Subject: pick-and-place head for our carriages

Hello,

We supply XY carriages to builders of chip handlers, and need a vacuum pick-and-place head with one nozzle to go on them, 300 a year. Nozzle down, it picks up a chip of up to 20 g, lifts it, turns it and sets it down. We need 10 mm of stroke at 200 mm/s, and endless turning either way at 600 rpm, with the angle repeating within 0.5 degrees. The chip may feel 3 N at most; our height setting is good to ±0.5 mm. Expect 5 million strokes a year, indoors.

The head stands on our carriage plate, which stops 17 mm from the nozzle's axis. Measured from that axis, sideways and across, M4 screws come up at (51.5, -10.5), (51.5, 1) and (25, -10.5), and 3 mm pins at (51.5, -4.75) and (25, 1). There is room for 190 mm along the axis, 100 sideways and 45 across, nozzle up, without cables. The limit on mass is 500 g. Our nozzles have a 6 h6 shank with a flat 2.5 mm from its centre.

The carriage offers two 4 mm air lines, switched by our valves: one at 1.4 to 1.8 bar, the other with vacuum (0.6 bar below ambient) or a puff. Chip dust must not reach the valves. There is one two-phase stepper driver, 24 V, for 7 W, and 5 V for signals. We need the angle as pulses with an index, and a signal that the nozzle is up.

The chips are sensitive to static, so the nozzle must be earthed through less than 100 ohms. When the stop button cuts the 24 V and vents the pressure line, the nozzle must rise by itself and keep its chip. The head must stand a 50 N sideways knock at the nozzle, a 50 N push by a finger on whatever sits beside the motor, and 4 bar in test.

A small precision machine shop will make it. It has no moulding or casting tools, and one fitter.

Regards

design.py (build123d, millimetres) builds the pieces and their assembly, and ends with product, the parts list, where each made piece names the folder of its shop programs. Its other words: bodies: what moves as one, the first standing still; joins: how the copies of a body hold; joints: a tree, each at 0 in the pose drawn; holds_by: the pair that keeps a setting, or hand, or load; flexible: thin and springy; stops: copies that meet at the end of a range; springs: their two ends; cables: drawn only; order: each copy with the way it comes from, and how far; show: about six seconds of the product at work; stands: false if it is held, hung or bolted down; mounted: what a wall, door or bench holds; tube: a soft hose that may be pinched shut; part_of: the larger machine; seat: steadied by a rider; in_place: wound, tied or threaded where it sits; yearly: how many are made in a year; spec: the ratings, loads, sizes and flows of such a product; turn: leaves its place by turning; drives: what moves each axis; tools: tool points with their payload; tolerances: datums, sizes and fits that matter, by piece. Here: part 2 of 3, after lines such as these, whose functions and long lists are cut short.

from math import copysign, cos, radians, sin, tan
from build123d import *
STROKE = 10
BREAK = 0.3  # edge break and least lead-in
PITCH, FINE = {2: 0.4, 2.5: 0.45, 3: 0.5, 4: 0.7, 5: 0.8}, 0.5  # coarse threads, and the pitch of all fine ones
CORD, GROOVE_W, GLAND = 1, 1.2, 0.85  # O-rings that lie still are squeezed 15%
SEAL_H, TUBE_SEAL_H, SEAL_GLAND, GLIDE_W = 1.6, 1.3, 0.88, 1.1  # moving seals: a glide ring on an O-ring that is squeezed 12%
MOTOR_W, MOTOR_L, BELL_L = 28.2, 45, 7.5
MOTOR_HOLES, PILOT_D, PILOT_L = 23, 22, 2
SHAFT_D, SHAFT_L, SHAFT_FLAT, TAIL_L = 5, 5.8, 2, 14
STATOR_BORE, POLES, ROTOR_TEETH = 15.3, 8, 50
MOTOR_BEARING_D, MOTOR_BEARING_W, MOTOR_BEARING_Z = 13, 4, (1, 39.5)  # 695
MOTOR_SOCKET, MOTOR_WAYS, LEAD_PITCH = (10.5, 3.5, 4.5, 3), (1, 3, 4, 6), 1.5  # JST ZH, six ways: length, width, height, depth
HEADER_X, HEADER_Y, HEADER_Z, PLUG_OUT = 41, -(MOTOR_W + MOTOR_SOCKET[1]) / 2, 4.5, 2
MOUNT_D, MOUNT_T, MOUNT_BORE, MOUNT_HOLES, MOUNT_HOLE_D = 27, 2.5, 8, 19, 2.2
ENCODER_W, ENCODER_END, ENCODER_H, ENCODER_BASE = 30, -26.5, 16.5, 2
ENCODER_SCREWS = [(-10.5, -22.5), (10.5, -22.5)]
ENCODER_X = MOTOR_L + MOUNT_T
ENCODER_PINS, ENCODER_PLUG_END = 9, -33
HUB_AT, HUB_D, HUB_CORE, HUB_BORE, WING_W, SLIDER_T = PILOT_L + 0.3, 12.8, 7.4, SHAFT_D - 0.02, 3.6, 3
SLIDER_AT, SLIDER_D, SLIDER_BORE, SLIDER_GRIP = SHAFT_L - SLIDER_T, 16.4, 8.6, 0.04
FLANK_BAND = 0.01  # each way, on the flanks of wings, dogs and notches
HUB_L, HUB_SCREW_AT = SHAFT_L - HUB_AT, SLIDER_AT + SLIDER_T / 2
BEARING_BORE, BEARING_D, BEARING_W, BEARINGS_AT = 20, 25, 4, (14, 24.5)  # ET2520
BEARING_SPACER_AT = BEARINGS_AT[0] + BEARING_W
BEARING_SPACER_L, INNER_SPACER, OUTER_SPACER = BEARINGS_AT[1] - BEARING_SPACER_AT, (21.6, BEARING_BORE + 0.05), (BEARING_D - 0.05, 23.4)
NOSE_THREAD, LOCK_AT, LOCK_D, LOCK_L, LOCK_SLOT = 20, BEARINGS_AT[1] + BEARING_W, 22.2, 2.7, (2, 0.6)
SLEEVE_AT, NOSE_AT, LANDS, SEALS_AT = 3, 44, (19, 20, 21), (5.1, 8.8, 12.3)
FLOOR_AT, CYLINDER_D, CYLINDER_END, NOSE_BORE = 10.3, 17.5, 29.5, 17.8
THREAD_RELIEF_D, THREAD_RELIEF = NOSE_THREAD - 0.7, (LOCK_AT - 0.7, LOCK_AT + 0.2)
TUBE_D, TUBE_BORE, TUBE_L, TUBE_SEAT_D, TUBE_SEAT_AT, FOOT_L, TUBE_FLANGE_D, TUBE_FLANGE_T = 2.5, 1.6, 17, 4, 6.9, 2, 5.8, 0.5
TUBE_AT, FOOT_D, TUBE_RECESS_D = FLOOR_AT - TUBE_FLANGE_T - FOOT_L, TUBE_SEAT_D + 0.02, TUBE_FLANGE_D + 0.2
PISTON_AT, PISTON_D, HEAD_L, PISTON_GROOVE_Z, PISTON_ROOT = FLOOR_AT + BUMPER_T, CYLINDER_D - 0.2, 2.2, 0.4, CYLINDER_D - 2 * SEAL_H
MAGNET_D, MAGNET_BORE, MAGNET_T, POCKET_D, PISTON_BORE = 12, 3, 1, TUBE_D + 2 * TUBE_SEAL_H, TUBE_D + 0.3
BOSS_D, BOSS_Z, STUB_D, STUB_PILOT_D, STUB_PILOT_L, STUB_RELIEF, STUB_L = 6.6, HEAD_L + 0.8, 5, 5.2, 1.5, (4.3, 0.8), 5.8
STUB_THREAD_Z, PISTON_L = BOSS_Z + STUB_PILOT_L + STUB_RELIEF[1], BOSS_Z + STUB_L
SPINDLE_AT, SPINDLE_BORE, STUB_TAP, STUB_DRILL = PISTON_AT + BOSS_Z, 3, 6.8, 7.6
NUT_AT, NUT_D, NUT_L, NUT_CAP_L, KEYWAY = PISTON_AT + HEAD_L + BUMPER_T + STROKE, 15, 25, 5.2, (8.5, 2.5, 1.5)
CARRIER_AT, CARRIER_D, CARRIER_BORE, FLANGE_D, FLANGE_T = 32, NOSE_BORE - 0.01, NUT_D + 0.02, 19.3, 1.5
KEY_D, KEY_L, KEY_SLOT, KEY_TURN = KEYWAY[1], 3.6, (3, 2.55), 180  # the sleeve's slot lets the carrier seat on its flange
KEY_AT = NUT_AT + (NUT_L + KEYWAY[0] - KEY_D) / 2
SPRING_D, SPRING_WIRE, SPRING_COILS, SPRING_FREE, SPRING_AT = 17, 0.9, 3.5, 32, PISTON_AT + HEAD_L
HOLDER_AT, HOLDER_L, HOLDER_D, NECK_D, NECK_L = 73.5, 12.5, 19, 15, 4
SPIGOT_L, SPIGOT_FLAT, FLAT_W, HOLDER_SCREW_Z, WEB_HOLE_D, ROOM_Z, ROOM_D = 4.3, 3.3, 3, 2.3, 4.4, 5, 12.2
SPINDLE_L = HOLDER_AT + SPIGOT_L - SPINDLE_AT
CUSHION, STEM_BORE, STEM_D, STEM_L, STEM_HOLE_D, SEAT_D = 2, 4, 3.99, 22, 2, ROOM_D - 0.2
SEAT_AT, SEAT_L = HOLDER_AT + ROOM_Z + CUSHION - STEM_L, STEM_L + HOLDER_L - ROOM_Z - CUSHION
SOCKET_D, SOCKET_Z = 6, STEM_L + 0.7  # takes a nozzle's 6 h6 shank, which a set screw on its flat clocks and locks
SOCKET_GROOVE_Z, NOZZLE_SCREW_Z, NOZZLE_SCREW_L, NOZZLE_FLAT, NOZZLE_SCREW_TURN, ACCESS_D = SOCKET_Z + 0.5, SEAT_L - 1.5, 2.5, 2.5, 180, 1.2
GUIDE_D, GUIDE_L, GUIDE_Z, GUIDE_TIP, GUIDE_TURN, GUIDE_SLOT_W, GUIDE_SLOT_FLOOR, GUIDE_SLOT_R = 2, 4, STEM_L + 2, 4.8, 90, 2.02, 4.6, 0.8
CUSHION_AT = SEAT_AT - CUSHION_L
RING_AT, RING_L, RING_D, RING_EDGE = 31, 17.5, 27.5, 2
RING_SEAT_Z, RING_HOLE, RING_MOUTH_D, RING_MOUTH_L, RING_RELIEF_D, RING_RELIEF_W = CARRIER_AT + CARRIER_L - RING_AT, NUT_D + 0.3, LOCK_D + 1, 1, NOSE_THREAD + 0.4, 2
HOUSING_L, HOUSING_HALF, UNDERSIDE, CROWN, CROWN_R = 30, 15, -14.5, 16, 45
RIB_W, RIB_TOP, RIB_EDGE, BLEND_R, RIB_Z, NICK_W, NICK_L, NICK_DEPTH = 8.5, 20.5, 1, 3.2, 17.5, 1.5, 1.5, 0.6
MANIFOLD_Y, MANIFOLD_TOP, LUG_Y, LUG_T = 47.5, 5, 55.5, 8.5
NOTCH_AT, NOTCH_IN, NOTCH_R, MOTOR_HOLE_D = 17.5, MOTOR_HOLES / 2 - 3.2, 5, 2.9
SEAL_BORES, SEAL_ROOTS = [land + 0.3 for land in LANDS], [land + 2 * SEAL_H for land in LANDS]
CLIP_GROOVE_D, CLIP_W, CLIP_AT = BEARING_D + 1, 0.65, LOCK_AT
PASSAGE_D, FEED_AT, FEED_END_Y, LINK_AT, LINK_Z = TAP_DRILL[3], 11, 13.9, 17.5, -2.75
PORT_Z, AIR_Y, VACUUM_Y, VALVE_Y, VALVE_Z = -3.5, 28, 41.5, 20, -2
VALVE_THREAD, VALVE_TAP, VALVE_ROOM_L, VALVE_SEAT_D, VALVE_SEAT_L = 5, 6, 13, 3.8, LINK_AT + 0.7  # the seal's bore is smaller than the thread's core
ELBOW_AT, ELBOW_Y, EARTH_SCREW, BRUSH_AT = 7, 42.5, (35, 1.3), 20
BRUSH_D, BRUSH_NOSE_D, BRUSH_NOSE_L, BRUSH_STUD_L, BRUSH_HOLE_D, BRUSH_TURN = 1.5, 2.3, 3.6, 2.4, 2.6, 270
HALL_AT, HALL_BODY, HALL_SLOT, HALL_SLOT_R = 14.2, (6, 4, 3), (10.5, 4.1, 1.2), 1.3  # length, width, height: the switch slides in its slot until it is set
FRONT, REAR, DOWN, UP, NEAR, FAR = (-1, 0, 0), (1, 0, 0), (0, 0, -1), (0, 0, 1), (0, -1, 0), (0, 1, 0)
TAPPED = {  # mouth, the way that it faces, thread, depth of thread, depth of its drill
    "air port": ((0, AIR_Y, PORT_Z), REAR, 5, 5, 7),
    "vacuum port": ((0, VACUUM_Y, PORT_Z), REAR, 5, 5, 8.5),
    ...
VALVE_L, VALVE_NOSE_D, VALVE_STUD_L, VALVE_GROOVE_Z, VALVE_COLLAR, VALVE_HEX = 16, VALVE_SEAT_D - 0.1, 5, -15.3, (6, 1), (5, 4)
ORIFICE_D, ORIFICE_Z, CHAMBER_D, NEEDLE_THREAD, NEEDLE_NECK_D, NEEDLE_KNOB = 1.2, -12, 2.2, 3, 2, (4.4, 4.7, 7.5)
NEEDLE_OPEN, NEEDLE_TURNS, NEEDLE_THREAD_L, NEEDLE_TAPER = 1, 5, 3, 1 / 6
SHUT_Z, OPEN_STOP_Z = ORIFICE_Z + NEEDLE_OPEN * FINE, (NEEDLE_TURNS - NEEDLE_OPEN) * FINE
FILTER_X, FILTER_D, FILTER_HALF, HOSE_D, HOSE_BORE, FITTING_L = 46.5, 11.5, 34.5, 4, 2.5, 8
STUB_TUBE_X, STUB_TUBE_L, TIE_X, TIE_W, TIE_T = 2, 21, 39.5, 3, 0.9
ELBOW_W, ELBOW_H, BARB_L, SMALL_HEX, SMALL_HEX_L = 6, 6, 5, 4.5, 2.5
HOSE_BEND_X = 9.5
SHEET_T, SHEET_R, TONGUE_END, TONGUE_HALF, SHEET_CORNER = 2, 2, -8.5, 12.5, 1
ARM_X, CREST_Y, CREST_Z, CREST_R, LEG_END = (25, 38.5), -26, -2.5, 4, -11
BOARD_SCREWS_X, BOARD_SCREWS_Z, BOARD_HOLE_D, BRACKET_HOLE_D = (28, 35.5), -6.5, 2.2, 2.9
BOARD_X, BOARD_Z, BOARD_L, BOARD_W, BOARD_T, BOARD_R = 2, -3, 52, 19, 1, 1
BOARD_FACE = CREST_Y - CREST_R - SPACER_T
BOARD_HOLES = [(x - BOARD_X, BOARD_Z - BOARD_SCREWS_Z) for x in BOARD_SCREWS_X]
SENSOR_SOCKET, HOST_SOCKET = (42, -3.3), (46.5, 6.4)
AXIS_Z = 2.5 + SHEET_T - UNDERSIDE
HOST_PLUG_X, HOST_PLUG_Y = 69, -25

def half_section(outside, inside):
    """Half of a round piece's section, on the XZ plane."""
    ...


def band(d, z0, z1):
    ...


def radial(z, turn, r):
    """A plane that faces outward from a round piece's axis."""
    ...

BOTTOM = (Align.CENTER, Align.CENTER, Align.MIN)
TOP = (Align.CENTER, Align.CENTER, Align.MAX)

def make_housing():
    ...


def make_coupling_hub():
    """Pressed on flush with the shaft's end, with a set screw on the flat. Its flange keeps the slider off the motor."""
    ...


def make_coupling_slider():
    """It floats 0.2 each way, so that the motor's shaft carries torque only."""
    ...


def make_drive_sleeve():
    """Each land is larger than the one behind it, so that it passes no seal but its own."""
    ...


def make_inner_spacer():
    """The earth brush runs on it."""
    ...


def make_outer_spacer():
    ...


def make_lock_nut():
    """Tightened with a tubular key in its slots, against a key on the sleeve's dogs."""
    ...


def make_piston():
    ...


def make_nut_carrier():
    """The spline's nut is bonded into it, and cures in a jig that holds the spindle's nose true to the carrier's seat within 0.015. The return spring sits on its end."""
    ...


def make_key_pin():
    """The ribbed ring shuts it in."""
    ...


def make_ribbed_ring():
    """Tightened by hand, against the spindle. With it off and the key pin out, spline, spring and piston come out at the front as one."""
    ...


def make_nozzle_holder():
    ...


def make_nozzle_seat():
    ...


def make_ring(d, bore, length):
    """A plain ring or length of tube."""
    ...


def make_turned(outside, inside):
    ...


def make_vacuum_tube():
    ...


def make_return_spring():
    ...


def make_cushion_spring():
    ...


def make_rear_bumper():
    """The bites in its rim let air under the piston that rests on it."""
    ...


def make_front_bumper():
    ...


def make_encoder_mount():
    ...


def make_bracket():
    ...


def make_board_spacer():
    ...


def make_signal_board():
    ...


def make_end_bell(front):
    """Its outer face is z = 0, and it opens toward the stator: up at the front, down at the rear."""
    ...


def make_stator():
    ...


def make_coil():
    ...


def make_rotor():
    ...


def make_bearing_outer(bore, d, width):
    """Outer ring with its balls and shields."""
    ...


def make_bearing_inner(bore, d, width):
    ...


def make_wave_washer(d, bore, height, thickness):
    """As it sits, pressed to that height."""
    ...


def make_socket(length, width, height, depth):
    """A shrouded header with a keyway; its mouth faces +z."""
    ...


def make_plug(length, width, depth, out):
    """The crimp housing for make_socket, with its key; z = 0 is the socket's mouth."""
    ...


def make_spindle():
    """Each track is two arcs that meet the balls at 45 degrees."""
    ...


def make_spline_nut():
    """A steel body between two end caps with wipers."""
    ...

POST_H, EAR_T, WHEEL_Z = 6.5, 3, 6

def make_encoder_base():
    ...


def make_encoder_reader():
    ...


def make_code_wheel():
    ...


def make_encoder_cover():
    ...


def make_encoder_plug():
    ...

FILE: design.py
def make_host_plug():
    """Ten ways in two rows at 3 mm; the leads enter its hood from the side."""
    with BuildPart() as part:
        Box(14, 11, 8, align=(Align.MIN, Align.CENTER, Align.MIN))
        chamfer(part.edges().filter_by(Axis.Z), 0.5)
        with Locations((7, -5.5, 4)):
            with Locations(*[(x, 0, z) for x in (-6, -3, 0, 3, 6) for z in (-1.5, 1.5)]):
                Box(2, 3.5, 2.4, align=(Align.CENTER, Align.MAX, Align.CENTER))
        with Locations((10, -4, 8)):  # latch
            Box(3.4, 10, 1.2, align=BOTTOM)
    return part.part


# ---------------------------------------------------------------- bought air parts; z = 0 is the face that they seat on

def make_throttle_body():
    """It meters the air that goes in. The check valve round its seat lets the cylinder vent freely"""
    with BuildPart() as part:
        with BuildSketch():
            RegularPolygon(VALVE_HEX[0] / 2, 6, major_radius=False)
        extrude(amount=VALVE_HEX[1])
        chamfer(part.edges().group_by(Axis.Z)[-1], BREAK)
        nose = [(VALVE_NOSE_D - 0.4, -VALVE_L), *band(VALVE_NOSE_D, 0.2 - VALVE_L, VALVE_GROOVE_Z), *band(VALVE_SEAT_D - 2 * GLAND, VALVE_GROOVE_Z, VALVE_GROOVE_Z + GROOVE_W),
                *band(VALVE_NOSE_D, VALVE_GROOVE_Z + GROOVE_W, -VALVE_ROOM_L), *band(CHAMBER_D + 1, -VALVE_ROOM_L, -VALVE_STUD_L)]
        revolve(half_section([*nose, *band(VALVE_THREAD, -VALVE_STUD_L, 0), *band(VALVE_COLLAR[0], 0, VALVE_COLLAR[1])], band(0, -VALVE_L, VALVE_COLLAR[1])), Axis.Z)
        room = [*band(ORIFICE_D, -VALVE_L, ORIFICE_Z), *band(CHAMBER_D, ORIFICE_Z, -NEEDLE_THREAD_L - 1), *band(NEEDLE_THREAD, -NEEDLE_THREAD_L - 1, OPEN_STOP_Z),
                *band(NEEDLE_NECK_D + 0.04, OPEN_STOP_Z, VALVE_HEX[1])]
        revolve(half_section(room, band(0, -VALVE_L, VALVE_HEX[1])), Axis.Z, mode=Mode.SUBTRACT)
        with Locations(radial(-FEED_AT, 0, 0)):
            Cylinder(ORIFICE_D / 2, VALVE_THREAD, mode=Mode.SUBTRACT)
    return part.part


def make_throttle_needle():
    """Captive: its thread ends against the body's lip at five turns. The knob is pushed in to lock it."""
    tip, stem = [(ORIFICE_D + z * NEEDLE_TAPER, SHUT_Z + z) for z in (-1.8, 1.2)]
    knob_d, knob_z, top = NEEDLE_KNOB
    with BuildPart() as part:
        revolve(half_section([tip, stem, (stem[0], SHUT_Z + 3), *band(CHAMBER_D - 0.02, SHUT_Z + 3, -NEEDLE_THREAD_L), *band(NEEDLE_THREAD, -NEEDLE_THREAD_L, 0),
                              *band(NEEDLE_NECK_D, 0, knob_z), *band(knob_d, knob_z, top)], band(0, tip[1], top)), Axis.Z)
        chamfer(part.edges().group_by(Axis.Z)[-1], BREAK)
        with Locations((0, 0, top)):
            Box(2 * knob_d, 0.8, 1, align=TOP, mode=Mode.SUBTRACT)
    return part.part


def small_hexagon():
    with BuildSketch() as sketch:
        RegularPolygon(SMALL_HEX / 2, 6, major_radius=False)
    return sketch.sketch


def make_brush_holder():
    """M3, brass."""
    with BuildPart() as part:
        extrude(small_hexagon(), SMALL_HEX_L)
        Cylinder(1.5, BRUSH_STUD_L, align=TOP)
        Cylinder(BRUSH_NOSE_D / 2, BRUSH_NOSE_L, align=TOP)
        Cylinder(BRUSH_D / 2, BRUSH_NOSE_L, align=TOP, mode=Mode.SUBTRACT)
    return part.part


def make_earth_brush():
    with BuildPart() as part:
        Cylinder(BRUSH_D / 2, HOUSING_HALF - INNER_SPACER[0] / 2, align=TOP)
    return part.part


def make_barb():
    """M3 brass barb for 4 x 2.5 tube."""
    with BuildPart() as part:
        extrude(small_hexagon(), SMALL_HEX_L)
        Cylinder(1.5, 3, align=TOP)
        with Locations((0, 0, SMALL_HEX_L)):
            add(make_barb_tip())
        Cylinder(0.8, 20, mode=Mode.SUBTRACT)
    return part.part


def make_barb_tip():
    with BuildPart() as part:
        revolve(half_section([*band(HOSE_BORE, 0, 2), (HOSE_BORE + 0.4, 2), (HOSE_BORE - 0.3, BARB_L)], band(0, 0, BARB_L)), Axis.Z)
    return part.part


def make_elbow():
    """M3 banjo elbow with a slotted screw."""
    with BuildPart() as part:
        Box(ELBOW_W, ELBOW_W, ELBOW_H, align=BOTTOM)
        chamfer(part.edges().filter_by(Axis.Z), BREAK)
        Cylinder(1.5, 3, align=TOP)
        with Locations((0, 0, ELBOW_H)):
            Cylinder(2.5, 1.5, align=BOTTOM)
        with Locations((0, 0, ELBOW_H + 1.5)):
            Box(ELBOW_W, 0.8, 0.9, rotation=(0, 0, -20), align=TOP, mode=Mode.SUBTRACT)
        with Locations(radial(ELBOW_H / 2, 0, ELBOW_W / 2)):
            add(make_barb_tip())
        with Locations(radial(ELBOW_H / 2, 0, 0)):
            Cylinder(0.8, 10, align=BOTTOM, mode=Mode.SUBTRACT)
        with Locations((0, 0, ELBOW_H - 1.5)):
            Cylinder(0.9, 10, align=TOP, mode=Mode.SUBTRACT)
    return part.part


def make_blue_tube():
    """It is set warm to this bow, which crosses the motor at the barb's height."""
    elbow, barb, r = (ELBOW_Y, MANIFOLD_TOP + ELBOW_H / 2), (0, RIB_Z), ELBOW_Y / 2
    crest, pull = Vector(HOSE_BEND_X + r, r, RIB_Z), 0.55 * r
    with BuildPart() as part:
        with BuildLine() as path:
            lead = Line((ELBOW_W / 2 - ELBOW_AT, *elbow), (HOSE_BEND_X, *elbow))
            Bezier(lead @ 1, lead @ 1 + Vector(REAR) * pull, crest + Vector(FAR) * pull, crest)
            TangentArc(crest, (HOSE_BEND_X, *barb), tangent=NEAR)
            Line((HOSE_BEND_X, *barb), (SMALL_HEX_L, *barb))
        with BuildSketch(Plane(lead @ 0, z_dir=REAR)):
            Circle(HOSE_D / 2)
            Circle(HOSE_BORE / 2, mode=Mode.SUBTRACT)
        sweep(path=path.wire())
    return part.part


def make_push_in_fitting():
    """M5 to 4 mm tube."""
    with BuildPart() as part:
        with BuildSketch():
            RegularPolygon(4, 6, major_radius=False)
        extrude(amount=FITTING_L)
        revolve(half_section([(8, 0), *band(9.4, 0.4, FITTING_L - 0.4), (8, FITTING_L)], band(0, 0, FITTING_L)), Axis.Z, mode=Mode.INTERSECT)
        Cylinder(2.5, 3.5, align=TOP)
        revolve(half_section([*band(HOSE_BORE, -3.5, STUB_TUBE_X), *band(HOSE_D, STUB_TUBE_X, FITTING_L - 2), *band(5.5, FITTING_L - 2, FITTING_L)], band(0, -3.5, FITTING_L)), Axis.Z, mode=Mode.SUBTRACT)
    return part.part


def make_release_ring():
    return make_turned([*band(5.5, -2, 0.4), *band(7.5, 0.4, 1.6)], band(HOSE_D, -2, 1.6))


def make_filter_cap():
    """z = 0 is the filter's middle, as for the other parts of the filter."""
    return make_turned([(8, 13.5), (9.7, 15), (9.7, 18.2), *band(8, 18.2, 19.5), *band(9.7, 19.5, 20), *band(FILTER_D, 20, 23), *band(FILTER_D - 0.6, 23, 29.5), (FILTER_D - 1.6, 30)],
                       [*band(4.6, 13.5, 16), *band(HOSE_BORE, 16, FILTER_X - STUB_TUBE_X - STUB_TUBE_L), *band(HOSE_D, FILTER_X - STUB_TUBE_X - STUB_TUBE_L, 27), *band(8, 27, 30)])


def make_filter_collar():
    """The lock ring on the cap at the manifold's end."""
    return make_turned([*band(FILTER_D + 1.5, 20.2, 22.7), (FILTER_D + 0.9, 23)], band(FILTER_D, 20.2, 23))


def make_filter_button():
    return make_turned([*band(5.5, 30, 32), *band(10.5, 32, FILTER_HALF - 0.5), (9.5, FILTER_HALF)], band(HOSE_D, 30, FILTER_HALF))


def make_filter_chuck():
    return make_turned(band(8, 27, 31.5), [*band(HOSE_D, 27, 30), *band(5.5, 30, 31.5)])


def make_cable_tie():
    """Round a filter, through the shelf's holes, with its lock under the shelf."""
    r, drop = FILTER_D / 2, FILTER_D / 2 + SHEET_T
    with BuildPart() as part:
        with BuildSketch(Plane.YZ) as loop:
            for more, mode in ((TIE_T, Mode.ADD), (0, Mode.SUBTRACT)):
                Circle(r + more, mode=mode)
                Rectangle(2 * (r + more), drop + more, align=(Align.CENTER, Align.MAX), mode=mode)
            fillet(loop.vertices().group_by(Axis.Y)[0], TIE_T)
        extrude(amount=TIE_W / 2, both=True)
        with Locations((0, 2.5, -drop)):
            Box(TIE_W + 1.6, 4.5, 3.6, align=TOP)
    return part.part


# ---------------------------------------------------------------- standard parts

def shank(d, length):
    return half_section([(0.76 * d, -length), *band(d, 0.12 * d - length, 0)], band(0, -length, 0))


def make_cap_screw(d, length, head=None):
    """ISO 4762, or with another head (across, high)."""
    across, high = head or ({2: 3.8, 2.5: 4.5, 3: 5.5}[d], d)
    with BuildPart() as part:
        revolve(shank(d, length), Axis.Z)
        Cylinder(across / 2, high, align=BOTTOM)
        chamfer(part.edges().group_by(Axis.Z)[-1], 0.1 * high)
        with BuildSketch(Plane.XY.offset(high)):
            RegularPolygon({2: 1.5, 2.5: 2, 3: 2.5}[d] / 2 if not head else 0.65, 6, major_radius=False)
        extrude(amount=-0.55 * d, mode=Mode.SUBTRACT)
    return part.part


def make_pan_screw(d, length, head=None):
    """ISO 7045, or with another head (across, high)."""
    across, high = head or {2: (4, 1.6), 2.5: (5, 2.1), 3: (5.6, 2.4)}[d]
    with BuildPart() as part:
        revolve(shank(d, length), Axis.Z)
        Cylinder(across / 2, high, align=BOTTOM)
        fillet(part.edges().group_by(Axis.Z)[-1], 0.55 * high)
        with BuildSketch(Plane.XY.offset(high)):
            Rectangle(0.55 * across, 0.12 * across)
            Rectangle(0.12 * across, 0.55 * across)
        extrude(amount=-0.55 * high, mode=Mode.SUBTRACT)
    return part.part


def make_set_screw(d, length):
    """ISO 4026."""
    with BuildPart() as part:
        revolve(shank(d, length), Axis.Z)
        with BuildSketch():
            RegularPolygon({2: 0.9, 3: 1.5}[d] / 2, 6, major_radius=False)
        extrude(amount=-0.39 * length, mode=Mode.SUBTRACT)
    return part.part


def make_guide_pin():
    """ISO 2338."""
    with BuildPart() as part:
        Cylinder(GUIDE_D / 2, GUIDE_L, align=BOTTOM)
        chamfer(part.edges().filter_by(GeomType.CIRCLE), 0.1 * GUIDE_D)
    return part.part


def make_o_ring(bore):
    with BuildPart() as part:
        Torus((bore + CORD) / 2, CORD / 2)
    return part.part


def make_glide_ring(face, root):
    """The ring of a moving seal, which runs on the diameter face and lies in a groove of the diameter root."""
    back = root + copysign(2 * SEAL_GLAND, face - root)
    return make_ring(max(face, back), min(face, back), GLIDE_W)


def make_backing_ring(face, root):
    """The O-ring that presses it on."""
    return make_o_ring(root + copysign(SEAL_GLAND, face - root) - CORD)


def make_retaining_ring():
    with BuildPart() as part:
        add(make_ring(CLIP_GROOVE_D, CLIP_GROOVE_D - 2.8, CLIP_W - 0.05))
        Box(CLIP_GROOVE_D, 5, 2, align=(Align.MIN, Align.CENTER, Align.CENTER), mode=Mode.SUBTRACT)
    return part.part


def make_hall_switch():
    """z = 0 is its sensing face."""
    with BuildPart() as part:
        Box(*HALL_BODY, align=TOP)
        chamfer(part.edges().group_by(Axis.Z)[0], BREAK)
    return part.part


# ---------------------------------------------------------------- places

def world(x, y, z):
    """A point given from the middle of the motor's face."""
    return [round(x, 3), round(y, 3), round(z + AXIS_Z, 3)]


def nose(at, turn=0):
    """On the spindle's axis, with z toward the nozzle and x up."""
    return Location(world(-at, 0, 0), (0, -90, 0)) * Rot(0, 0, turn)


def tail(x, y=0, z=0):
    """Along the spindle, with z toward the encoder and x down."""
    return Location(world(x, y, z), (0, 90, 0))


def port(name, lift=0):
    """On the mouth of one of the housing's tapped holes."""
    mouth, way = TAPPED[name][:2]
    return Plane(world(*mouth), x_dir=UP if way[2] == 0 else REAR, z_dir=way).offset(lift).location


ON_AXIS = Pos(0, 0, AXIS_Z)
ON_BOARD = Location(world(BOARD_X, BOARD_FACE, BOARD_Z), (-90, 0, 0))
CORNERS = [(y * MOTOR_HOLES / 2, z * MOTOR_HOLES / 2) for y in (-1, 1) for z in (-1, 1)]
FILTERS = [tail(FILTER_X, y, PORT_Z) for y in (AIR_Y, VACUUM_Y)]
FILTER_ENDS = [place * Rot(flip, 0, 0) for place in FILTERS for flip in (180, 0)]
FITTINGS = [port("air port"), port("vacuum port")]
VALVE = Plane(world(0, VALVE_Y, VALVE_Z), x_dir=UP, z_dir=REAR).location
PISTON_SEAL_AT, TUBE_SEAL_AT = PISTON_AT + PISTON_GROOVE_Z + GROOVE_W / 2, PISTON_AT + MAGNET_T + GROOVE_W / 2
SEAL_T, SENSOR_HEADER, HOST_HEADER = 0.6, (10, 5, 6.8, 4.5), (8, 2.9, 4.25, 3)
MOTOR_SOCKET_PLACE = Location(world(HEADER_X, HEADER_Y, HEADER_Z), (180, 0, 0))
SENSOR_SOCKET_PLACE = ON_BOARD * Pos(*SENSOR_SOCKET) * Rot(0, 0, 90)
HOST_SOCKET_PLACE = ON_BOARD * Pos(HOST_SOCKET[0], HOST_SOCKET[1] - 1.7, HOST_HEADER[1] / 2) * Rot(-90, 0, 0) * Rot(0, 0, 180)

if __name__ == "__main__":
    small_set_screw, motor_screw, tie_screw = make_set_screw(2, 3), make_cap_screw(2.5, 20), make_pan_screw(2.5, 40, (4.2, 1.7))
    coil, insulator, passage_plug = make_coil(), make_ring(17.6, 15.8, 2.2), make_set_screw(3, 3)
    bearing_inner, bearing_outer = (make(BEARING_BORE, BEARING_D, BEARING_W) for make in (make_bearing_inner, make_bearing_outer))
    motor_inner, motor_outer = (make(SHAFT_D, MOTOR_BEARING_D, MOTOR_BEARING_W) for make in (make_bearing_inner, make_bearing_outer))
    fitting, release_ring, stub_tube, cable_tie = make_push_in_fitting(), make_release_ring(), make_ring(HOSE_D, HOSE_BORE, STUB_TUBE_L), make_cable_tie()
    filter_case, filter_element, filter_cap = make_ring(FILTER_D, 9.7, 40), make_ring(7, 4.6, 27), make_filter_cap()
    filter_seal, filter_chuck, filter_button, filter_collar = make_o_ring(8), make_filter_chuck(), make_filter_button(), make_filter_collar()
    bracket_screw, base_screw, cover_screw, board_screw = make_cap_screw(2.5, 5), make_cap_screw(2, 8), make_pan_screw(2.5, 16), make_cap_screw(2, 6, (4, 0.5))
    assembly = Compound(children=[
        ON_AXIS * make_housing(),  # Housing-1
        nose(SEALS_AT[0]) * make_backing_ring(LANDS[0], SEAL_ROOTS[0]),  # Rear rotary seal-1
        nose(SEALS_AT[1]) * make_backing_ring(LANDS[1], SEAL_ROOTS[1]),  # Middle rotary seal-1
        nose(SEALS_AT[2]) * make_backing_ring(LANDS[2], SEAL_ROOTS[2]),  # Front rotary seal-1
        nose(SEALS_AT[0] - GLIDE_W / 2) * make_glide_ring(LANDS[0], SEAL_ROOTS[0]),  # Rear rotary glide ring-1
        nose(SEALS_AT[1] - GLIDE_W / 2) * make_glide_ring(LANDS[1], SEAL_ROOTS[1]),  # Middle rotary glide ring-1
        nose(SEALS_AT[2] - GLIDE_W / 2) * make_glide_ring(LANDS[2], SEAL_ROOTS[2]),  # Front rotary glide ring-1
        *[nose(at) * bearing_outer for at in BEARINGS_AT],  # Bearing outer ring
        *[nose(at) * bearing_inner for at in BEARINGS_AT],  # Bearing inner ring
        nose(BEARING_SPACER_AT) * make_inner_spacer(),  # Inner spacer-1
        nose(BEARING_SPACER_AT) * make_outer_spacer(),  # Outer spacer-1
        nose(CLIP_AT) * make_retaining_ring(),  # Retaining ring-1
        nose(LOCK_AT) * make_lock_nut(),  # Lock nut-1
        nose(HUB_AT) * make_coupling_hub(),  # Coupling hub-1
        nose(HUB_SCREW_AT) * radial(0, 180, SHAFT_FLAT + 3).location * small_set_screw,  # Hub set screw-1
        nose(SLIDER_AT) * make_coupling_slider(),  # Coupling slider-1
        nose(0) * make_drive_sleeve(),  # Drive sleeve-1
        nose(TUBE_AT) * make_vacuum_tube(),  # Vacuum tube-1
        nose(FLOOR_AT) * make_rear_bumper(),  # Rear bumper-1
        nose(PISTON_AT) * make_piston(),  # Piston-1
        nose(PISTON_AT) * make_ring(MAGNET_D, MAGNET_BORE, MAGNET_T),  # Piston magnet-1
        nose(PISTON_SEAL_AT) * make_backing_ring(CYLINDER_D, PISTON_ROOT),  # Piston seal-1
        nose(PISTON_SEAL_AT - GLIDE_W / 2) * make_glide_ring(CYLINDER_D, PISTON_ROOT),  # Piston glide ring-1
        nose(TUBE_SEAL_AT) * make_backing_ring(TUBE_D, POCKET_D),  # Tube seal-1
        nose(TUBE_SEAL_AT - GLIDE_W / 2) * make_glide_ring(TUBE_D, POCKET_D),  # Tube glide ring-1
        nose(PISTON_AT + HEAD_L) * make_front_bumper(),  # Front bumper-1
        nose(SPINDLE_AT) * make_spindle(),  # Spindle-1
        nose(NUT_AT) * make_spline_nut(),  # Spline nut-1
        nose(SPRING_AT) * make_return_spring(),  # Return spring-1
        nose(CARRIER_AT) * make_nut_carrier(),  # Nut carrier-1
        nose(KEY_AT) * radial(0, KEY_TURN, NUT_D / 2 - KEYWAY[2]).location * make_key_pin(),  # Key pin-1
        nose(RING_AT) * make_ribbed_ring(),  # Ribbed ring-1
        nose(HOLDER_AT) * make_nozzle_holder(),  # Nozzle holder-1
        nose(HOLDER_AT + HOLDER_SCREW_Z) * radial(0, 180, SPIGOT_FLAT + 4).location * make_set_screw(3, 4),  # Set screw-1
        nose(CUSHION_AT) * make_cushion_spring(),  # Cushion spring-1
        nose(SEAT_AT) * make_nozzle_seat(),  # Nozzle seat-1
        nose(SEAT_AT + GUIDE_Z) * radial(0, GUIDE_TURN, GUIDE_TIP).location * make_guide_pin(),  # Guide pin-1
        nose(SEAT_AT + SOCKET_GROOVE_Z + GROOVE_W / 2) * make_o_ring(SOCKET_D),  # Nozzle seal-1
        nose(SEAT_AT + NOZZLE_SCREW_Z) * radial(0, NOZZLE_SCREW_TURN, NOZZLE_FLAT + NOZZLE_SCREW_L).location * make_set_screw(2, NOZZLE_SCREW_L),  # Nozzle set screw-1
        tail(0) * make_end_bell(True),  # Motor front bell-1
        tail(BELL_L) * make_stator(),  # Motor stator-1
        *[tail(BELL_L) * Rot(0, 0, n * 360 / POLES) * coil for n in range(POLES)],  # Motor coil
        *[tail(x) * insulator for x in (BELL_L - 2.2, MOTOR_L - BELL_L)],  # Motor insulator
        tail(0) * make_rotor(),  # Motor rotor-1
        *[tail(x) * motor_inner for x in MOTOR_BEARING_Z],  # Motor bearing inner ring
        *[tail(x) * motor_outer for x in MOTOR_BEARING_Z],  # Motor bearing outer ring
        tail(MOTOR_BEARING_Z[1] + MOTOR_BEARING_W) * make_wave_washer(12.8, 10.8, 0.5, 0.15),  # Motor wave washer-1
        tail(MOTOR_L) * make_end_bell(False),  # Motor rear bell-1
        *[tail(MOTOR_L, y, z) * tie_screw for y, z in CORNERS],  # Motor tie screw
        MOTOR_SOCKET_PLACE * make_socket(*MOTOR_SOCKET),  # Motor socket-1
        MOTOR_SOCKET_PLACE * Pos(0, 0, MOTOR_SOCKET[2]) * make_plug(*MOTOR_SOCKET[:2], MOTOR_SOCKET[3], PLUG_OUT),  # Motor plug-1
        *[nose(NOTCH_AT) * Pos(z, y) * motor_screw for y, z in CORNERS],  # Motor screw
        tail(MOTOR_L) * make_encoder_mount(),  # Encoder mount-1
        tail(ENCODER_X) * make_encoder_base(),  # Encoder base-1
        *[tail(ENCODER_X + ENCODER_BASE, 0, z * MOUNT_HOLES / 2) * base_screw for z in (-1, 1)],  # Encoder base screw
        tail(ENCODER_X) * make_code_wheel(),  # Code wheel-1
        tail(ENCODER_X) * radial(WHEEL_Z + 3, 90, SHAFT_D / 2 + 3).location * small_set_screw,  # Wheel set screw-1
        tail(ENCODER_X) * make_encoder_reader(),  # Encoder reader-1
        tail(ENCODER_X) * make_encoder_cover(),  # Encoder cover-1
        *[tail(ENCODER_X + ENCODER_H) * Pos(x, y) * cover_screw for x, y in ENCODER_SCREWS],  # Encoder cover screw
        tail(ENCODER_X + ENCODER_PINS, ENCODER_PLUG_END) * make_encoder_plug(),  # Encoder plug-1
        port("brush") * make_brush_holder(),  # Brush holder-1
        port("brush") * make_earth_brush(),  # Earth brush-1
        *[port(name, -0.2) * passage_plug for name in ("feed plug", "link plug")],  # Passage plug
        port("rib screw") * make_ring(5.5, 3, SEAL_T),  # Sealing washer-1
        port("rib screw", SEAL_T) * make_pan_screw(3, 5),  # Rib screw-1
        VALVE * make_throttle_body(),  # Throttle body-1
        VALVE * make_throttle_needle(),  # Throttle needle-1
        VALVE * Pos(0, 0, VALVE_GROOVE_Z + GROOVE_W / 2) * make_o_ring(2),  # Throttle seal-1
        port("earth screw") * make_ring(6, 3.2, 0.5),  # Earth washer-1
        port("earth screw", 0.5) * make_cap_screw(3, 6),  # Earth screw-1
        port("barb") * make_barb(),  # Barb-1
        port("elbow") * make_elbow(),  # Elbow-1
        ON_AXIS * make_blue_tube(),  # Blue tube-1
        *[place * fitting for place in FITTINGS],  # Push-in fitting
        *[place * Pos(0, 0, FITTING_L) * release_ring for place in FITTINGS],  # Release ring
        *[place * Pos(0, 0, STUB_TUBE_X) * stub_tube for place in FITTINGS],  # Stub tube
        *[place * Pos(0, 0, -20) * filter_case for place in FILTERS],  # Filter case
        *[place * Pos(0, 0, -13.5) * filter_element for place in FILTERS],  # Filter element
        *[place * filter_cap for place in FILTER_ENDS],  # Filter cap
        *[place * filter_collar for place in FILTER_ENDS[::2]],  # Filter collar
        *[place * Pos(0, 0, 18.8) * filter_seal for place in FILTER_ENDS],  # Filter seal
        *[place * filter_chuck for place in FILTER_ENDS],  # Filter chuck
        *[place * filter_button for place in FILTER_ENDS],  # Filter button
        *[Pos(world(TIE_X, y, PORT_Z)) * cable_tie for y in (AIR_Y, VACUUM_Y)],  # Cable tie
        Pos(world(-HALL_AT, 0, UNDERSIDE + HALL_SLOT[2])) * make_hall_switch(),  # Hall switch-1
        ON_AXIS * make_bracket(),  # Bracket-1
        *[port(f"bracket screw {n}", SHEET_T) * bracket_screw for n in (1, 2)],  # Bracket screw
        Location(world(sum(ARM_X) / 2, BOARD_FACE, BOARD_SCREWS_Z), (-90, 0, 0)) * make_board_spacer(),  # Board spacer-1
        ON_BOARD * Pos(0, 0, -BOARD_T) * make_signal_board(),  # Signal board-1
        *[ON_BOARD * Pos(x, y, -BOARD_T) * Rot(180, 0, 0) * board_screw for x, y in BOARD_HOLES],  # Board screw
        SENSOR_SOCKET_PLACE * make_socket(*SENSOR_HEADER),  # Sensor socket-1
        SENSOR_SOCKET_PLACE * Pos(0, 0, SENSOR_HEADER[2]) * make_plug(*SENSOR_HEADER[:2], SENSOR_HEADER[3], 2.7),  # Sensor plug-1
        HOST_SOCKET_PLACE * make_socket(*HOST_HEADER),  # Signal socket-1
        HOST_SOCKET_PLACE * Pos(0, 0, HOST_HEADER[2]) * make_plug(*HOST_HEADER[:2], HOST_HEADER[3], PLUG_OUT),  # Signal plug-1
        Pos(HOST_PLUG_X, HOST_PLUG_Y, 0) * make_host_plug(),  # Host plug-1
    ])


# ---------------------------------------------------------------- the product

def cable(d, finish, *stations):
    """Stations are (x, y, z) from the motor's face, each with the way that the cable runs there."""
    return {"d": d, "finish": finish, "through": [["frame", world(*at), list(way)] for at, way in stations]}


def thread(male, d, start, end, pitch=None):
    return {"male": male, "d": d, "pitch": pitch or PITCH[d], "from": list(start), "to": list(end)}


def stud(d, length):
    return [thread(True, d, (0, 0, 0), (0, 0, -length))]


def flanks(x, y, z):
    """The band on four driving faces of the coupling, which lie mirrored about the axis."""
    return [{"at": [u * x, v * y, z], "place": FLANK_BAND} for u in (-1, 1) for v in (-1, 1)]


def copies(name, count):
    return [f"{name}-{n}" for n in range(1, count + 1)]


def put(names, way, travel):
    return {"put": [names] if isinstance(names, str) else names, "from": list(way), "travel": travel}


CORE_D, FINE_CORE_D, JACKET_D, CABLE_Z, FLOOR_LEAD_Z = 0.9, 0.7, 5, 2, 1 - AXIS_Z  # cores of 26 and 28 AWG
ENCODER_WAYS, SENSOR_WAYS = ("B", "5 V", "A", "index", "ground"), ("A", "5 V", "B", "ground", "index")  # pins 5 to 1 of the HEDS-9140, and 1 to 5 of the sensor socket
FORK, ELBOW_OF_CABLE = (28, -21.5, CABLE_Z + 1), (57, -42, CABLE_Z)
SENSOR_PLUG_TOP = (BOARD_X + SENSOR_SOCKET[0], BOARD_FACE + SENSOR_HEADER[2] + 2.7, BOARD_Z - SENSOR_SOCKET[1])
SIGNAL_PLUG_END = (BOARD_X + HOST_SOCKET[0], BOARD_FACE + HOST_HEADER[1] / 2, BOARD_Z - HOST_SOCKET[1] + 1.7 - HOST_HEADER[2] - PLUG_OUT)
LOOP = [((1, -21.7, CABLE_Z), FRONT), ((-17.5, -25, CABLE_Z), (-1, -0.4, 0)), ((-35.5, -44, CABLE_Z), NEAR), ((-16.5, -60, CABLE_Z), REAR),
        ((23, -51, CABLE_Z), (1, 0.27, 0)), ((45, -45.3, CABLE_Z), (1, 0.33, 0))]
HALL_LEAD = [((-HALL_AT, -HALL_BODY[1] / 2, UNDERSIDE - 1), NEAR), ((-HALL_AT, -7.6, UNDERSIDE - 1), NEAR), ((6 - HALL_AT, -13.6, UNDERSIDE - 1), REAR),
             ((12, -13.6, UNDERSIDE - 1), REAR), ((25, -14.7, UNDERSIDE + 1), REAR), ((34, -17.5, -10), (1, -0.3, 1))]  # it runs under the motor's edge

def encoder_core(n, colour):
    """The two loose ends of one core of the grey cable, from way n of the encoder's plug to the sensor plug's way of the same signal."""
    x, y, z = SENSOR_PLUG_TOP
    way = SENSOR_WAYS.index(ENCODER_WAYS[n])
    pin = (x + (-1, 1)[way % 2], y, z + 3 - 2 * (way // 2))
    start = (FORK[0], FORK[1] + 0.9 * cos(radians(72 * way)), FORK[2] + 0.9 * sin(radians(72 * way)))
    plug = (ENCODER_X + ENCODER_PINS, ENCODER_PLUG_END, 2.54 * (2 - n))
    return [cable(CORE_D, colour, (start, REAR), ((pin[0] - 3.6, y + 3.8, pin[2]), REAR), (pin, NEAR)),
            cable(CORE_D, colour, (plug, NEAR), ((plug[0] + 1, ELBOW_OF_CABLE[1], CABLE_Z + 0.9 * (2 - n)), (0.2, -1, 0)))]


def floor_lead(n, d, colour, start):
    """From a plug that points down, past the bracket's arm and along the floor under the encoder, into way n of the host plug."""
    x, y, z = max(start[0], ARM_X[1] + 1 + n), *start[1:]
    r = min(4, z - FLOOR_LEAD_Z)
    bend = [((x, y, FLOOR_LEAD_Z + r), DOWN)] if z - FLOOR_LEAD_Z > r else []
    return cable(d, colour, (start, DOWN), *bend, ((x + r, y, FLOOR_LEAD_Z), REAR), ((HOST_PLUG_X, HOST_PLUG_Y + 4.5 - n, FLOOR_LEAD_Z), REAR))


def hall_core(n, colour):
    x, y, z = SENSOR_PLUG_TOP
    pin = (x + (1, -1, 1)[n], y, z + (-1, -3, -3)[n])
    (x0, y0, z0), way = HALL_LEAD[-1]
    return cable(FINE_CORE_D, colour, ((x0, y0 + 0.45 * (1 - n), z0), way), ((pin[0] - 3.4, y + 3.6, pin[2]), (1, -0.1, 0.2)), (pin, NEAR))


def seal(name, kind, face, root):
    """The two parts of one bought moving seal."""
    unit = f"{kind} {min(face, root):g} x {max(face, root):g} x {GROOVE_W}, graphite-filled PTFE glide ring on an NBR 50 Shore O-ring, with PFPE grease"
    return {f"{name} seal": {"bought": unit, "finish": "black rubber", "material": "rubber NBR", "grams": round(0.003 * root, 2)},
            f"{name} glide ring": {"bought": unit, "finish": "#3a3c40 plastic", "material": "PTFE", "flexible": True, "grams": round(0.005 * face, 2)}}


SHUT, WIDE_OPEN = -360 * NEEDLE_OPEN, 360 * (NEEDLE_TURNS - NEEDLE_OPEN)
ROTARY_SEALS = ("Rear rotary", "Middle rotary", "Front rotary")
MOTOR = f"hybrid stepper motor NEMA 11, 45 mm, 1.8 deg, 24 V 0.67 A, 0.1 N m, shafts to order: front 5 x {SHAFT_L} from the face with a flat, rear 5 x {TAIL_L}"
SPLINE = f"hollow ball spline 8 x {SPINDLE_L:g}, bore 3, ground tracks, preloaded recirculating nut 15 x 25 with wipers, greased, ends machined to drawing"
THROTTLE = "one-way throttle cartridge M5 x 0.5, meter-in with free exhaust, captive needle with push-lock knob, 7 bar"
BRUSH = "screw-in earthing brush M3, silver graphite 1.5, sprung 0.4 N"
FILTER = "in-line air and vacuum filter, 5 um, push-in for 4 mm tube"
FITTING = "push-in fitting M5 for 4 mm tube"
BEARING = "ball bearing ET2520 ZZ 20x25x4, in a pair matched for 30 N of preload back to back"
BLACK, WHITE, GREY, BEIGE = "#15171a plastic", "#ece8e2 plastic", "#97907f plastic", "#cfc7a4 plastic"
MOTOR_PARTS = ["Motor front bell-1", "Motor stator-1", *copies("Motor coil", POLES), *copies("Motor insulator", 2), "Motor rotor-1", *copies("Motor bearing inner ring", 2),
               *copies("Motor bearing outer ring", 2), "Motor wave washer-1", "Motor rear bell-1", *copies("Motor tie screw", 4), "Motor socket-1"]
bearing_parts = lambda n: [f"Bearing inner ring-{n}", f"Bearing outer ring-{n}"]
seal_parts = lambda name: [f"{name} seal-1", f"{name} glide ring-1"]
filter_parts = lambda n: [f"Filter case-{n}", f"Filter element-{n}", f"Filter collar-{n}", *[f"Filter {name}-{k}" for name in ("cap", "seal", "chuck", "button") for k in (2 * n - 1, 2 * n)]]

product = {
    "name": "Pick-and-place head",
    "yearly": 300,
    "part_of": "chip handler, on its XY carriage",
    "stands": False,
    "mounted": ["Housing-1"],
    "pieces": {
        "Housing": {"folder": "housing", "material": "aluminium 6061-T6", "finish": "aluminium",
                    "threads": [*[thread(False, d, mouth, Vector(mouth) - Vector(way) * depth) for mouth, way, d, depth, _ in TAPPED.values()],
                                thread(False, VALVE_THREAD, (0, VALVE_Y, VALVE_Z), (-VALVE_TAP, VALVE_Y, VALVE_Z), FINE)]},
        "Drive sleeve": {"folder": "drive_sleeve", "material": "stainless steel 303", "finish": "stainless steel",
                         "threads": [thread(True, NOSE_THREAD, (0, 0, THREAD_RELIEF[1]), (0, 0, NOSE_AT), FINE)]},
        "Coupling hub": {"folder": "coupling_hub", "material": "stainless steel 303", "finish": "stainless steel"},
        "Coupling slider": {"folder": "coupling_slider", "material": "acetal (POM)", "finish": BLACK},
        "Inner spacer": {"folder": "inner_spacer", "material": "stainless steel 303", "finish": "stainless steel"},
        "Outer spacer": {"folder": "outer_spacer", "material": "stainless steel 303", "finish": "stainless steel"},
        "Lock nut": {"folder": "lock_nut", "material": "brass C360", "finish": "brass", "threads": [thread(False, NOSE_THREAD, (0, 0, 0), (0, 0, LOCK_L), FINE)]},
        "Piston": {"folder": "piston", "material": "phosphor bronze", "finish": "bronze", "threads": [thread(True, STUB_D, (0, 0, STUB_THREAD_Z), (0, 0, PISTON_L), FINE)]},
        "Nut carrier": {"folder": "nut_carrier", "material": "stainless steel 303", "finish": "stainless steel"},
        "Key pin": {"folder": "key_pin", "material": "stainless steel 303", "finish": "stainless steel"},
        "Ribbed ring": {"folder": "ribbed_ring", "material": "aluminium 6061-T6", "finish": "#15171a anodised",
                        "threads": [thread(False, NOSE_THREAD, (0, 0, RING_MOUTH_L), (0, 0, RING_SEAT_Z - RING_RELIEF_W), FINE)]},
        "Nozzle holder": {"folder": "nozzle_holder", "material": "stainless steel 303", "finish": "stainless steel"},
        "Nozzle seat": {"folder": "nozzle_seat", "material": "phosphor bronze", "finish": "bronze"},
        "Vacuum tube": {"folder": "vacuum_tube", "material": "stainless steel 303", "finish": "stainless steel"},
        "Return spring": {"folder": "return_spring", "material": "spring steel", "finish": "steel"},
        "Cushion spring": {"folder": "cushion_spring", "material": "spring steel", "finish": "steel"},
        "Rear bumper": {"folder": "rear_bumper", "material": "rubber NBR", "finish": "black rubber"},
        "Front bumper": {"folder": "front_bumper", "material": "rubber NBR", "finish": "black rubber"},
        "Encoder mount": {"folder": "encoder_mount", "material": "acetal (POM)", "finish": BLACK},
        "Bracket": {"folder": "bracket", "material": "structural steel S355", "finish": "zinc steel"},
        "Board spacer": {"folder": "board_spacer", "material": "acetal (POM)", "finish": "#5f7f6e plastic"},
        "Signal board": {"folder": "signal_board", "material": "FR4", "finish": "green"},
        "Motor front bell": {"bought": MOTOR, "finish": "#15171a paint", "material": "aluminium", "grams": 11,
                             "threads": [thread(False, 2.5, (*xy, 0), (*xy, BELL_L)) for xy in CORNERS]},
        "Motor stator": {"bought": MOTOR, "finish": "#202428 paint", "material": "steel", "grams": 55},
        "Motor coil": {"bought": MOTOR, "finish": "copper", "material": "copper", "grams": 2},
        "Motor insulator": {"bought": MOTOR, "finish": WHITE, "material": "PA6", "grams": 0.2},
        "Motor rotor": {"bought": MOTOR, "finish": "steel", "material": "steel", "grams": 38},
        "Motor bearing inner ring": {"bought": MOTOR, "finish": "steel", "material": "steel", "grams": 0.7},
        "Motor bearing outer ring": {"bought": MOTOR, "finish": "steel", "material": "steel", "grams": 1.6},
        "Motor wave washer": {"bought": MOTOR, "finish": "blackened steel", "material": "spring steel", "grams": 0.04},
        "Motor rear bell": {"bought": MOTOR, "finish": "#15171a paint", "material": "aluminium", "grams": 9,
                            "threads": [thread(False, 2, (x * MOUNT_HOLES / 2, 0, 0), (x * MOUNT_HOLES / 2, 0, -4.3)) for x in (-1, 1)]},
        "Motor tie screw": {"bought": MOTOR, "finish": "zinc steel", "material": "steel", "grams": 1.4, "threads": [thread(True, 2.5, (0, 0, -30), (0, 0, -40))]},
        "Motor socket": {"bought": MOTOR, "finish": BEIGE, "material": "PA6", "grams": 0.3},
        "Encoder base": {"bought": "base of a HEDS-5500 encoder kit", "finish": BLACK, "material": "PC", "grams": 3,
                         "threads": [thread(False, 2.5, (*xy, POST_H), (*xy, 0)) for xy in ENCODER_SCREWS]},
        "Encoder cover": {"bought": "cover of a HEDS-5500 encoder kit", "finish": BLACK, "material": "PC", "grams": 4},
        "Encoder reader": {"bought": "optical encoder module HEDS-9140, 5 V 57 mA, A, B and index", "finish": BLACK, "material": "PC", "grams": 4},
        "Code wheel": {"bought": "code wheel HEDS-5140, 500 lines, 5 mm hub", "finish": "aluminium", "material": "aluminium", "grams": 2,
                       "threads": [thread(False, 2, (0, 6, WHEEL_Z + 3), (0, SHAFT_D / 2, WHEEL_Z + 3))]},
        "Spindle": {"bought": SPLINE, "finish": "steel", "material": "steel", "grams": 18,
                    "threads": [thread(False, STUB_D, (0, 0, STUB_PILOT_L + BREAK), (0, 0, STUB_TAP), FINE)]},
        "Spline nut": {"bought": SPLINE, "finish": "steel", "material": "steel", "grams": 15},
        "Hall switch": {"bought": "potted unipolar Hall switch with lead, 2 mT +-25% through its face, open collector, 5 V 5 mA", "finish": BLACK, "material": "PA6", "grams": 0.3},
        "Piston magnet": {"bought": "ring magnet N42SH 12 x 3 x 1, magnetised along its axis", "finish": "nickel", "material": "steel", "grams": 0.8},
        "Bearing outer ring": {"bought": BEARING, "finish": "steel", "material": "steel", "grams": 2.2},
        "Bearing inner ring": {"bought": BEARING, "finish": "steel", "material": "steel", "grams": 1.3},
        "Retaining ring": {"bought": "plain internal snap ring for a 25 bore, section 1.4 x 0.6", "finish": "blackened steel", "material": "spring steel", "flexible": True, "grams": 0.5},
        **{part: entry for name, land, root in zip(ROTARY_SEALS, LANDS, SEAL_ROOTS) for part, entry in seal(name, "rotary seal", land, root).items()},
        **seal("Piston", "piston seal", CYLINDER_D, PISTON_ROOT),
        **seal("Tube", "rod seal", TUBE_D, POCKET_D),
        "Throttle body": {"bought": THROTTLE, "finish": "nickel", "material": "brass", "grams": 1.4,
                          "threads": [thread(True, VALVE_THREAD, (0, 0, 0), (0, 0, -VALVE_STUD_L), FINE), thread(False, NEEDLE_THREAD, (0, 0, -NEEDLE_THREAD_L - 1), (0, 0, OPEN_STOP_Z))]},
        "Throttle needle": {"bought": THROTTLE, "finish": "stainless steel", "material": "stainless steel", "grams": 0.8, "threads": stud(NEEDLE_THREAD, NEEDLE_THREAD_L)},
        "Throttle seal": {"bought": THROTTLE, "finish": "black rubber", "material": "rubber NBR", "grams": 0.01},
        "Brush holder": {"bought": BRUSH, "finish": "brass", "material": "brass", "grams": 0.5, "threads": stud(3, BRUSH_STUD_L)},
        "Earth brush": {"bought": BRUSH, "finish": "dark grey paint", "material": "graphite", "grams": 0.03},
        "Nozzle seal": {"bought": "ORING 6x1"},
        "Guide pin": {"bought": "ISO2338 2x4"},
        "Set screw": {"bought": "ISO4026 M3x4"},  # with medium threadlocker, as are the lock nut and the hub's, the motor's, the bracket's and the board's screws
        "Hub set screw": {"bought": "ISO4026 M2x3"},
        "Nozzle set screw": {"bought": f"ISO4026 M2x{NOZZLE_SCREW_L}"},  # bears on the nozzle's flat; a nylon patch keeps it while the socket is empty
        "Wheel set screw": {"bought": "ISO4026 M2x3"},
        "Passage plug": {"bought": "ISO4026 M3x3"},  # with anaerobic sealant, as are the fittings, the throttle and the piston's thread
        "Motor screw": {"bought": "ISO4762 M2.5x20", "finish": "stainless steel"},
        "Bracket screw": {"bought": "ISO4762 M2.5x5", "finish": "stainless steel"},
        "Earth screw": {"bought": "ISO4762 M3x6", "finish": "stainless steel"},  # takes the lug of the host's earth lead
        "Earth washer": {"bought": "small washer ISO 7092 M3", "finish": "stainless steel", "material": "stainless steel", "grams": 0.08},
        "Rib screw": {"bought": "ISO7045 M3x5", "finish": "stainless steel"},
        "Encoder base screw": {"bought": "ISO4762 M2x8"},  # with a nylon patch, as threadlocker cracks the base
        "Encoder cover screw": {"bought": "ISO7045 M2.5x16", "finish": "stainless steel"},
        "Board screw": {"bought": "wafer-head socket screw M2x6", "finish": "stainless steel", "material": "stainless steel", "grams": 0.2, "threads": stud(2, 6)},
        "Sealing washer": {"bought": "sealing washer M3", "finish": BLACK, "material": "PA6", "grams": 0.02},
        "Barb": {"bought": "barb fitting M3 for 4 x 2.5 tube", "finish": "brass", "material": "brass", "grams": 0.6, "threads": stud(3, 3)},
        "Elbow": {"bought": "banjo barb elbow M3 for 4 x 2.5 tube", "finish": "brass", "material": "brass", "grams": 2, "threads": stud(3, 3)},
        "Blue tube": {"bought": "polyurethane tube 4 x 2.5, 90 long", "finish": "#0a5cc0 plastic", "material": "TPU", "flexible": True, "tube": HOSE_D, "grams": 0.9},
        "Stub tube": {"bought": "nylon tube 4 x 2.5, 21 long", "finish": WHITE, "material": "PA6", "grams": 0.2},
        "Push-in fitting": {"bought": FITTING, "finish": "brass", "material": "brass", "grams": 3, "threads": stud(5, 3.5)},
        "Release ring": {"bought": FITTING, "finish": WHITE, "material": "acetal (POM)", "grams": 0.1},
        "Filter case": {"bought": FILTER, "finish": "clear", "material": "PC", "grams": 1.4},
        "Filter element": {"bought": FILTER, "finish": "white plastic", "material": "HDPE", "grams": 0.3},
        "Filter cap": {"bought": FILTER, "finish": WHITE, "material": "PBT-GF30", "grams": 1.3},
        "Filter collar": {"bought": FILTER, "finish": WHITE, "material": "acetal (POM)", "grams": 0.1},
        "Filter seal": {"bought": FILTER, "finish": "black rubber", "material": "rubber NBR", "grams": 0.05},
        "Filter chuck": {"bought": FILTER, "finish": "stainless steel", "material": "stainless steel", "grams": 0.5},
        "Filter button": {"bought": FILTER, "finish": WHITE, "material": "acetal (POM)", "grams": 0.2},
        "Cable tie": {"bought": "cable tie 3 x 100", "finish": BLACK, "material": "PA6", "flexible": True, "grams": 0.2},
        "Motor plug": {"bought": "keyed crimp plug JST ZHR-6, 1 A", "finish": BEIGE, "material": "PA6", "grams": 0.2},
        "Encoder plug": {"bought": "keyed crimp plug, 5 ways at 2.54", "finish": BLACK, "material": "PA6", "grams": 0.6},
        "Sensor socket": {"bought": "header Hirose DF11-8DP-2DSA", "finish": BLACK, "material": "PA6", "grams": 0.4},
        "Sensor plug": {"bought": "keyed crimp plug Hirose DF11-8DS-2C", "finish": BLACK, "material": "PA6", "grams": 0.4},
        "Signal socket": {"bought": "header JST SM06B-SRSS-TB", "finish": BLACK, "material": "PA6", "grams": 0.1},
        "Signal plug": {"bought": "keyed crimp plug JST SHR-06V", "finish": BLACK, "material": "PA6", "grams": 0.1},
        "Host plug": {"bought": "keyed and latched plug, 10 ways at 3 mm, 5 A", "finish": BLACK, "material": "PA6", "grams": 3},
    },
    "bodies": {
        "frame": [],
        "sleeve": ["Drive sleeve-1", *copies("Bearing inner ring", 2), "Inner spacer-1", "Lock nut-1", "Vacuum tube-1", "Rear bumper-1", "Return spring-1", "Spline nut-1", "Nut carrier-1", "Key pin-1",
                   "Ribbed ring-1", "Coupling slider-1", "Coupling hub-1", "Hub set screw-1", "Motor rotor-1", *copies("Motor bearing inner ring", 2), "Code wheel-1", "Wheel set screw-1"],
        "spindle": ["Spindle-1", "Piston-1", "Piston magnet-1", *seal_parts("Piston"), *seal_parts("Tube"), "Front bumper-1", "Nozzle holder-1", "Set screw-1", "Guide pin-1", "Cushion spring-1"],
        "seat": ["Nozzle seat-1", "Nozzle seal-1", "Nozzle set screw-1"],
        "needle": ["Throttle needle-1"],
    },
    "joins": [
        *[[ring, "Housing-1", "glue"] for ring in copies("Bearing outer ring", 2)], ["Retaining ring-1", "Housing-1", "snap"],
        ["Coupling hub-1", "Motor rotor-1", "press"], ["Vacuum tube-1", "Drive sleeve-1", "press"], ["Spline nut-1", "Nut carrier-1", "glue"], ["Guide pin-1", "Nozzle holder-1", "press"],
        ["Rear bumper-1", "Vacuum tube-1", "press"], ["Front bumper-1", "Piston-1", "press"], ["Piston magnet-1", "Piston-1", "glue"], ["Hall switch-1", "Housing-1", "glue"],
        ["Blue tube-1", "Barb-1", "press"], ["Blue tube-1", "Elbow-1", "press"],
        *[[f"Stub tube-{n}", other, "press"] for n in (1, 2) for other in (f"Push-in fitting-{n}", f"Filter cap-{2 * n - 1}")],  # a toothed collet holds the tube and lets it go
        *[[f"Filter cap-{n}", other, "press"] for n in range(1, 5) for other in (f"Filter case-{(n + 1) // 2}", f"Filter chuck-{n}")],  # the filters come assembled
        *[[f"Filter button-{n}", f"Filter chuck-{n}", "press"] for n in range(1, 5)],  # a button slides a little to free its tube
        *[[f"Cable tie-{n}", other, "tie"] for n in (1, 2) for other in (f"Filter case-{n}", "Bracket-1")],
        ["Sensor socket-1", "Signal board-1", "solder"], ["Signal socket-1", "Signal board-1", "solder"],
        # Its contacts and a friction lock hold each plug
        *[[f"{name} plug-1", f"{name} socket-1", "press"] for name in ("Sensor", "Signal", "Motor")], ["Encoder plug-1", "Encoder reader-1", "press"],
    ],
    "joints": [
        {"name": "turn", "type": "hinge", "on": "frame", "moves": "sleeve", "at": world(-BRUSH_AT, 0, 0), "axis": list(REAR)},
        {"name": "stroke", "type": "slide", "on": "sleeve", "moves": "spindle", "at": world(-NUT_AT - NUT_L / 2, 0, 0), "axis": list(FRONT), "range": [0, STROKE]},
        {"name": "cushion", "type": "slide", "on": "spindle", "moves": "seat", "at": world(-SEAT_AT - STEM_L / 2, 0, 0), "axis": list(REAR), "range": [0, CUSHION]},
        {"name": "throttle", "type": "screw", "on": "frame", "moves": "needle", "at": world(0, VALVE_Y, VALVE_Z), "axis": list(REAR), "pitch": FINE,
         "range": [SHUT, WIDE_OPEN], "holds_by": ["Throttle needle-1", "Throttle body-1"]},
    ],
    "stops": [{"joint": "stroke", "at": 0, "between": ["Piston-1", "Rear bumper-1"]}, {"joint": "stroke", "at": STROKE, "between": ["Front bumper-1", "Spline nut-1"]},
              {"joint": "cushion", "at": 0, "between": ["Nozzle seat-1", "Guide pin-1"]}, {"joint": "cushion", "at": CUSHION, "between": ["Nozzle seat-1", "Nozzle holder-1"]},
              *[{"joint": "throttle", "at": at, "between": ["Throttle needle-1", "Throttle body-1"]} for at in (SHUT, WIDE_OPEN)]],
    "springs": [{"copy": "Return spring-1", "from": ["spindle", world(-SPRING_AT, 0, 0)], "to": ["sleeve", world(-CARRIER_AT, 0, 0)]},
                {"copy": "Cushion spring-1", "from": ["spindle", world(-CUSHION_AT, 0, 0)], "to": ["seat", world(-SEAT_AT, 0, 0)]}],
    # The host's regulator gives 1.4 to 1.8 bar: 33 to 42 N on the piston's 236 mm2. At the stroke's end the spring takes 10.5 N, seals and spline 3.5.
    # The rest goes into the front bumper: the carriage stands so that the nozzle meets the chip 1 mm before that stop, and the chip feels the cushion's 2 N.
    # Hanging nozzle down, the spring lifts with 6 N at the least against 0.7 N of weight and 3.5 of friction; the cylinder vents past the needle.
    # The host turns the spindle only when it is up and its air vented, at 0.5 A a phase: 6.2 W of the driver's 7.
    # Of the motor's 0.055 N m at full speed the seals then take 0.027 (0.044 with the air on, at a friction of 0.1), bearings and brush 0.004, and running up in 60 ms with the payload 0.012.
    # "Spindle up" is the magnet's radial field at the Hall switch: it falls as the spindle goes out, and is reversed from 3 on.
    "drives": [
        {"joint": "turn", "by": ["Motor stator-1", "Motor rotor-1"], "rated": 0.055, "peak": 0.075, "speed": 3600, "brake": False},
        {"joint": "stroke", "by": ["Drive sleeve-1", "Piston-1"], "rated": 18, "peak": 28, "speed": 200, "brake": False},  # air drives it out only, and the spring back
    ],
    "tools": [{"on": "Nozzle seat-1", "at": world(-HOLDER_AT - HOLDER_L, 0, 0), "payload_kg": 0.02}],
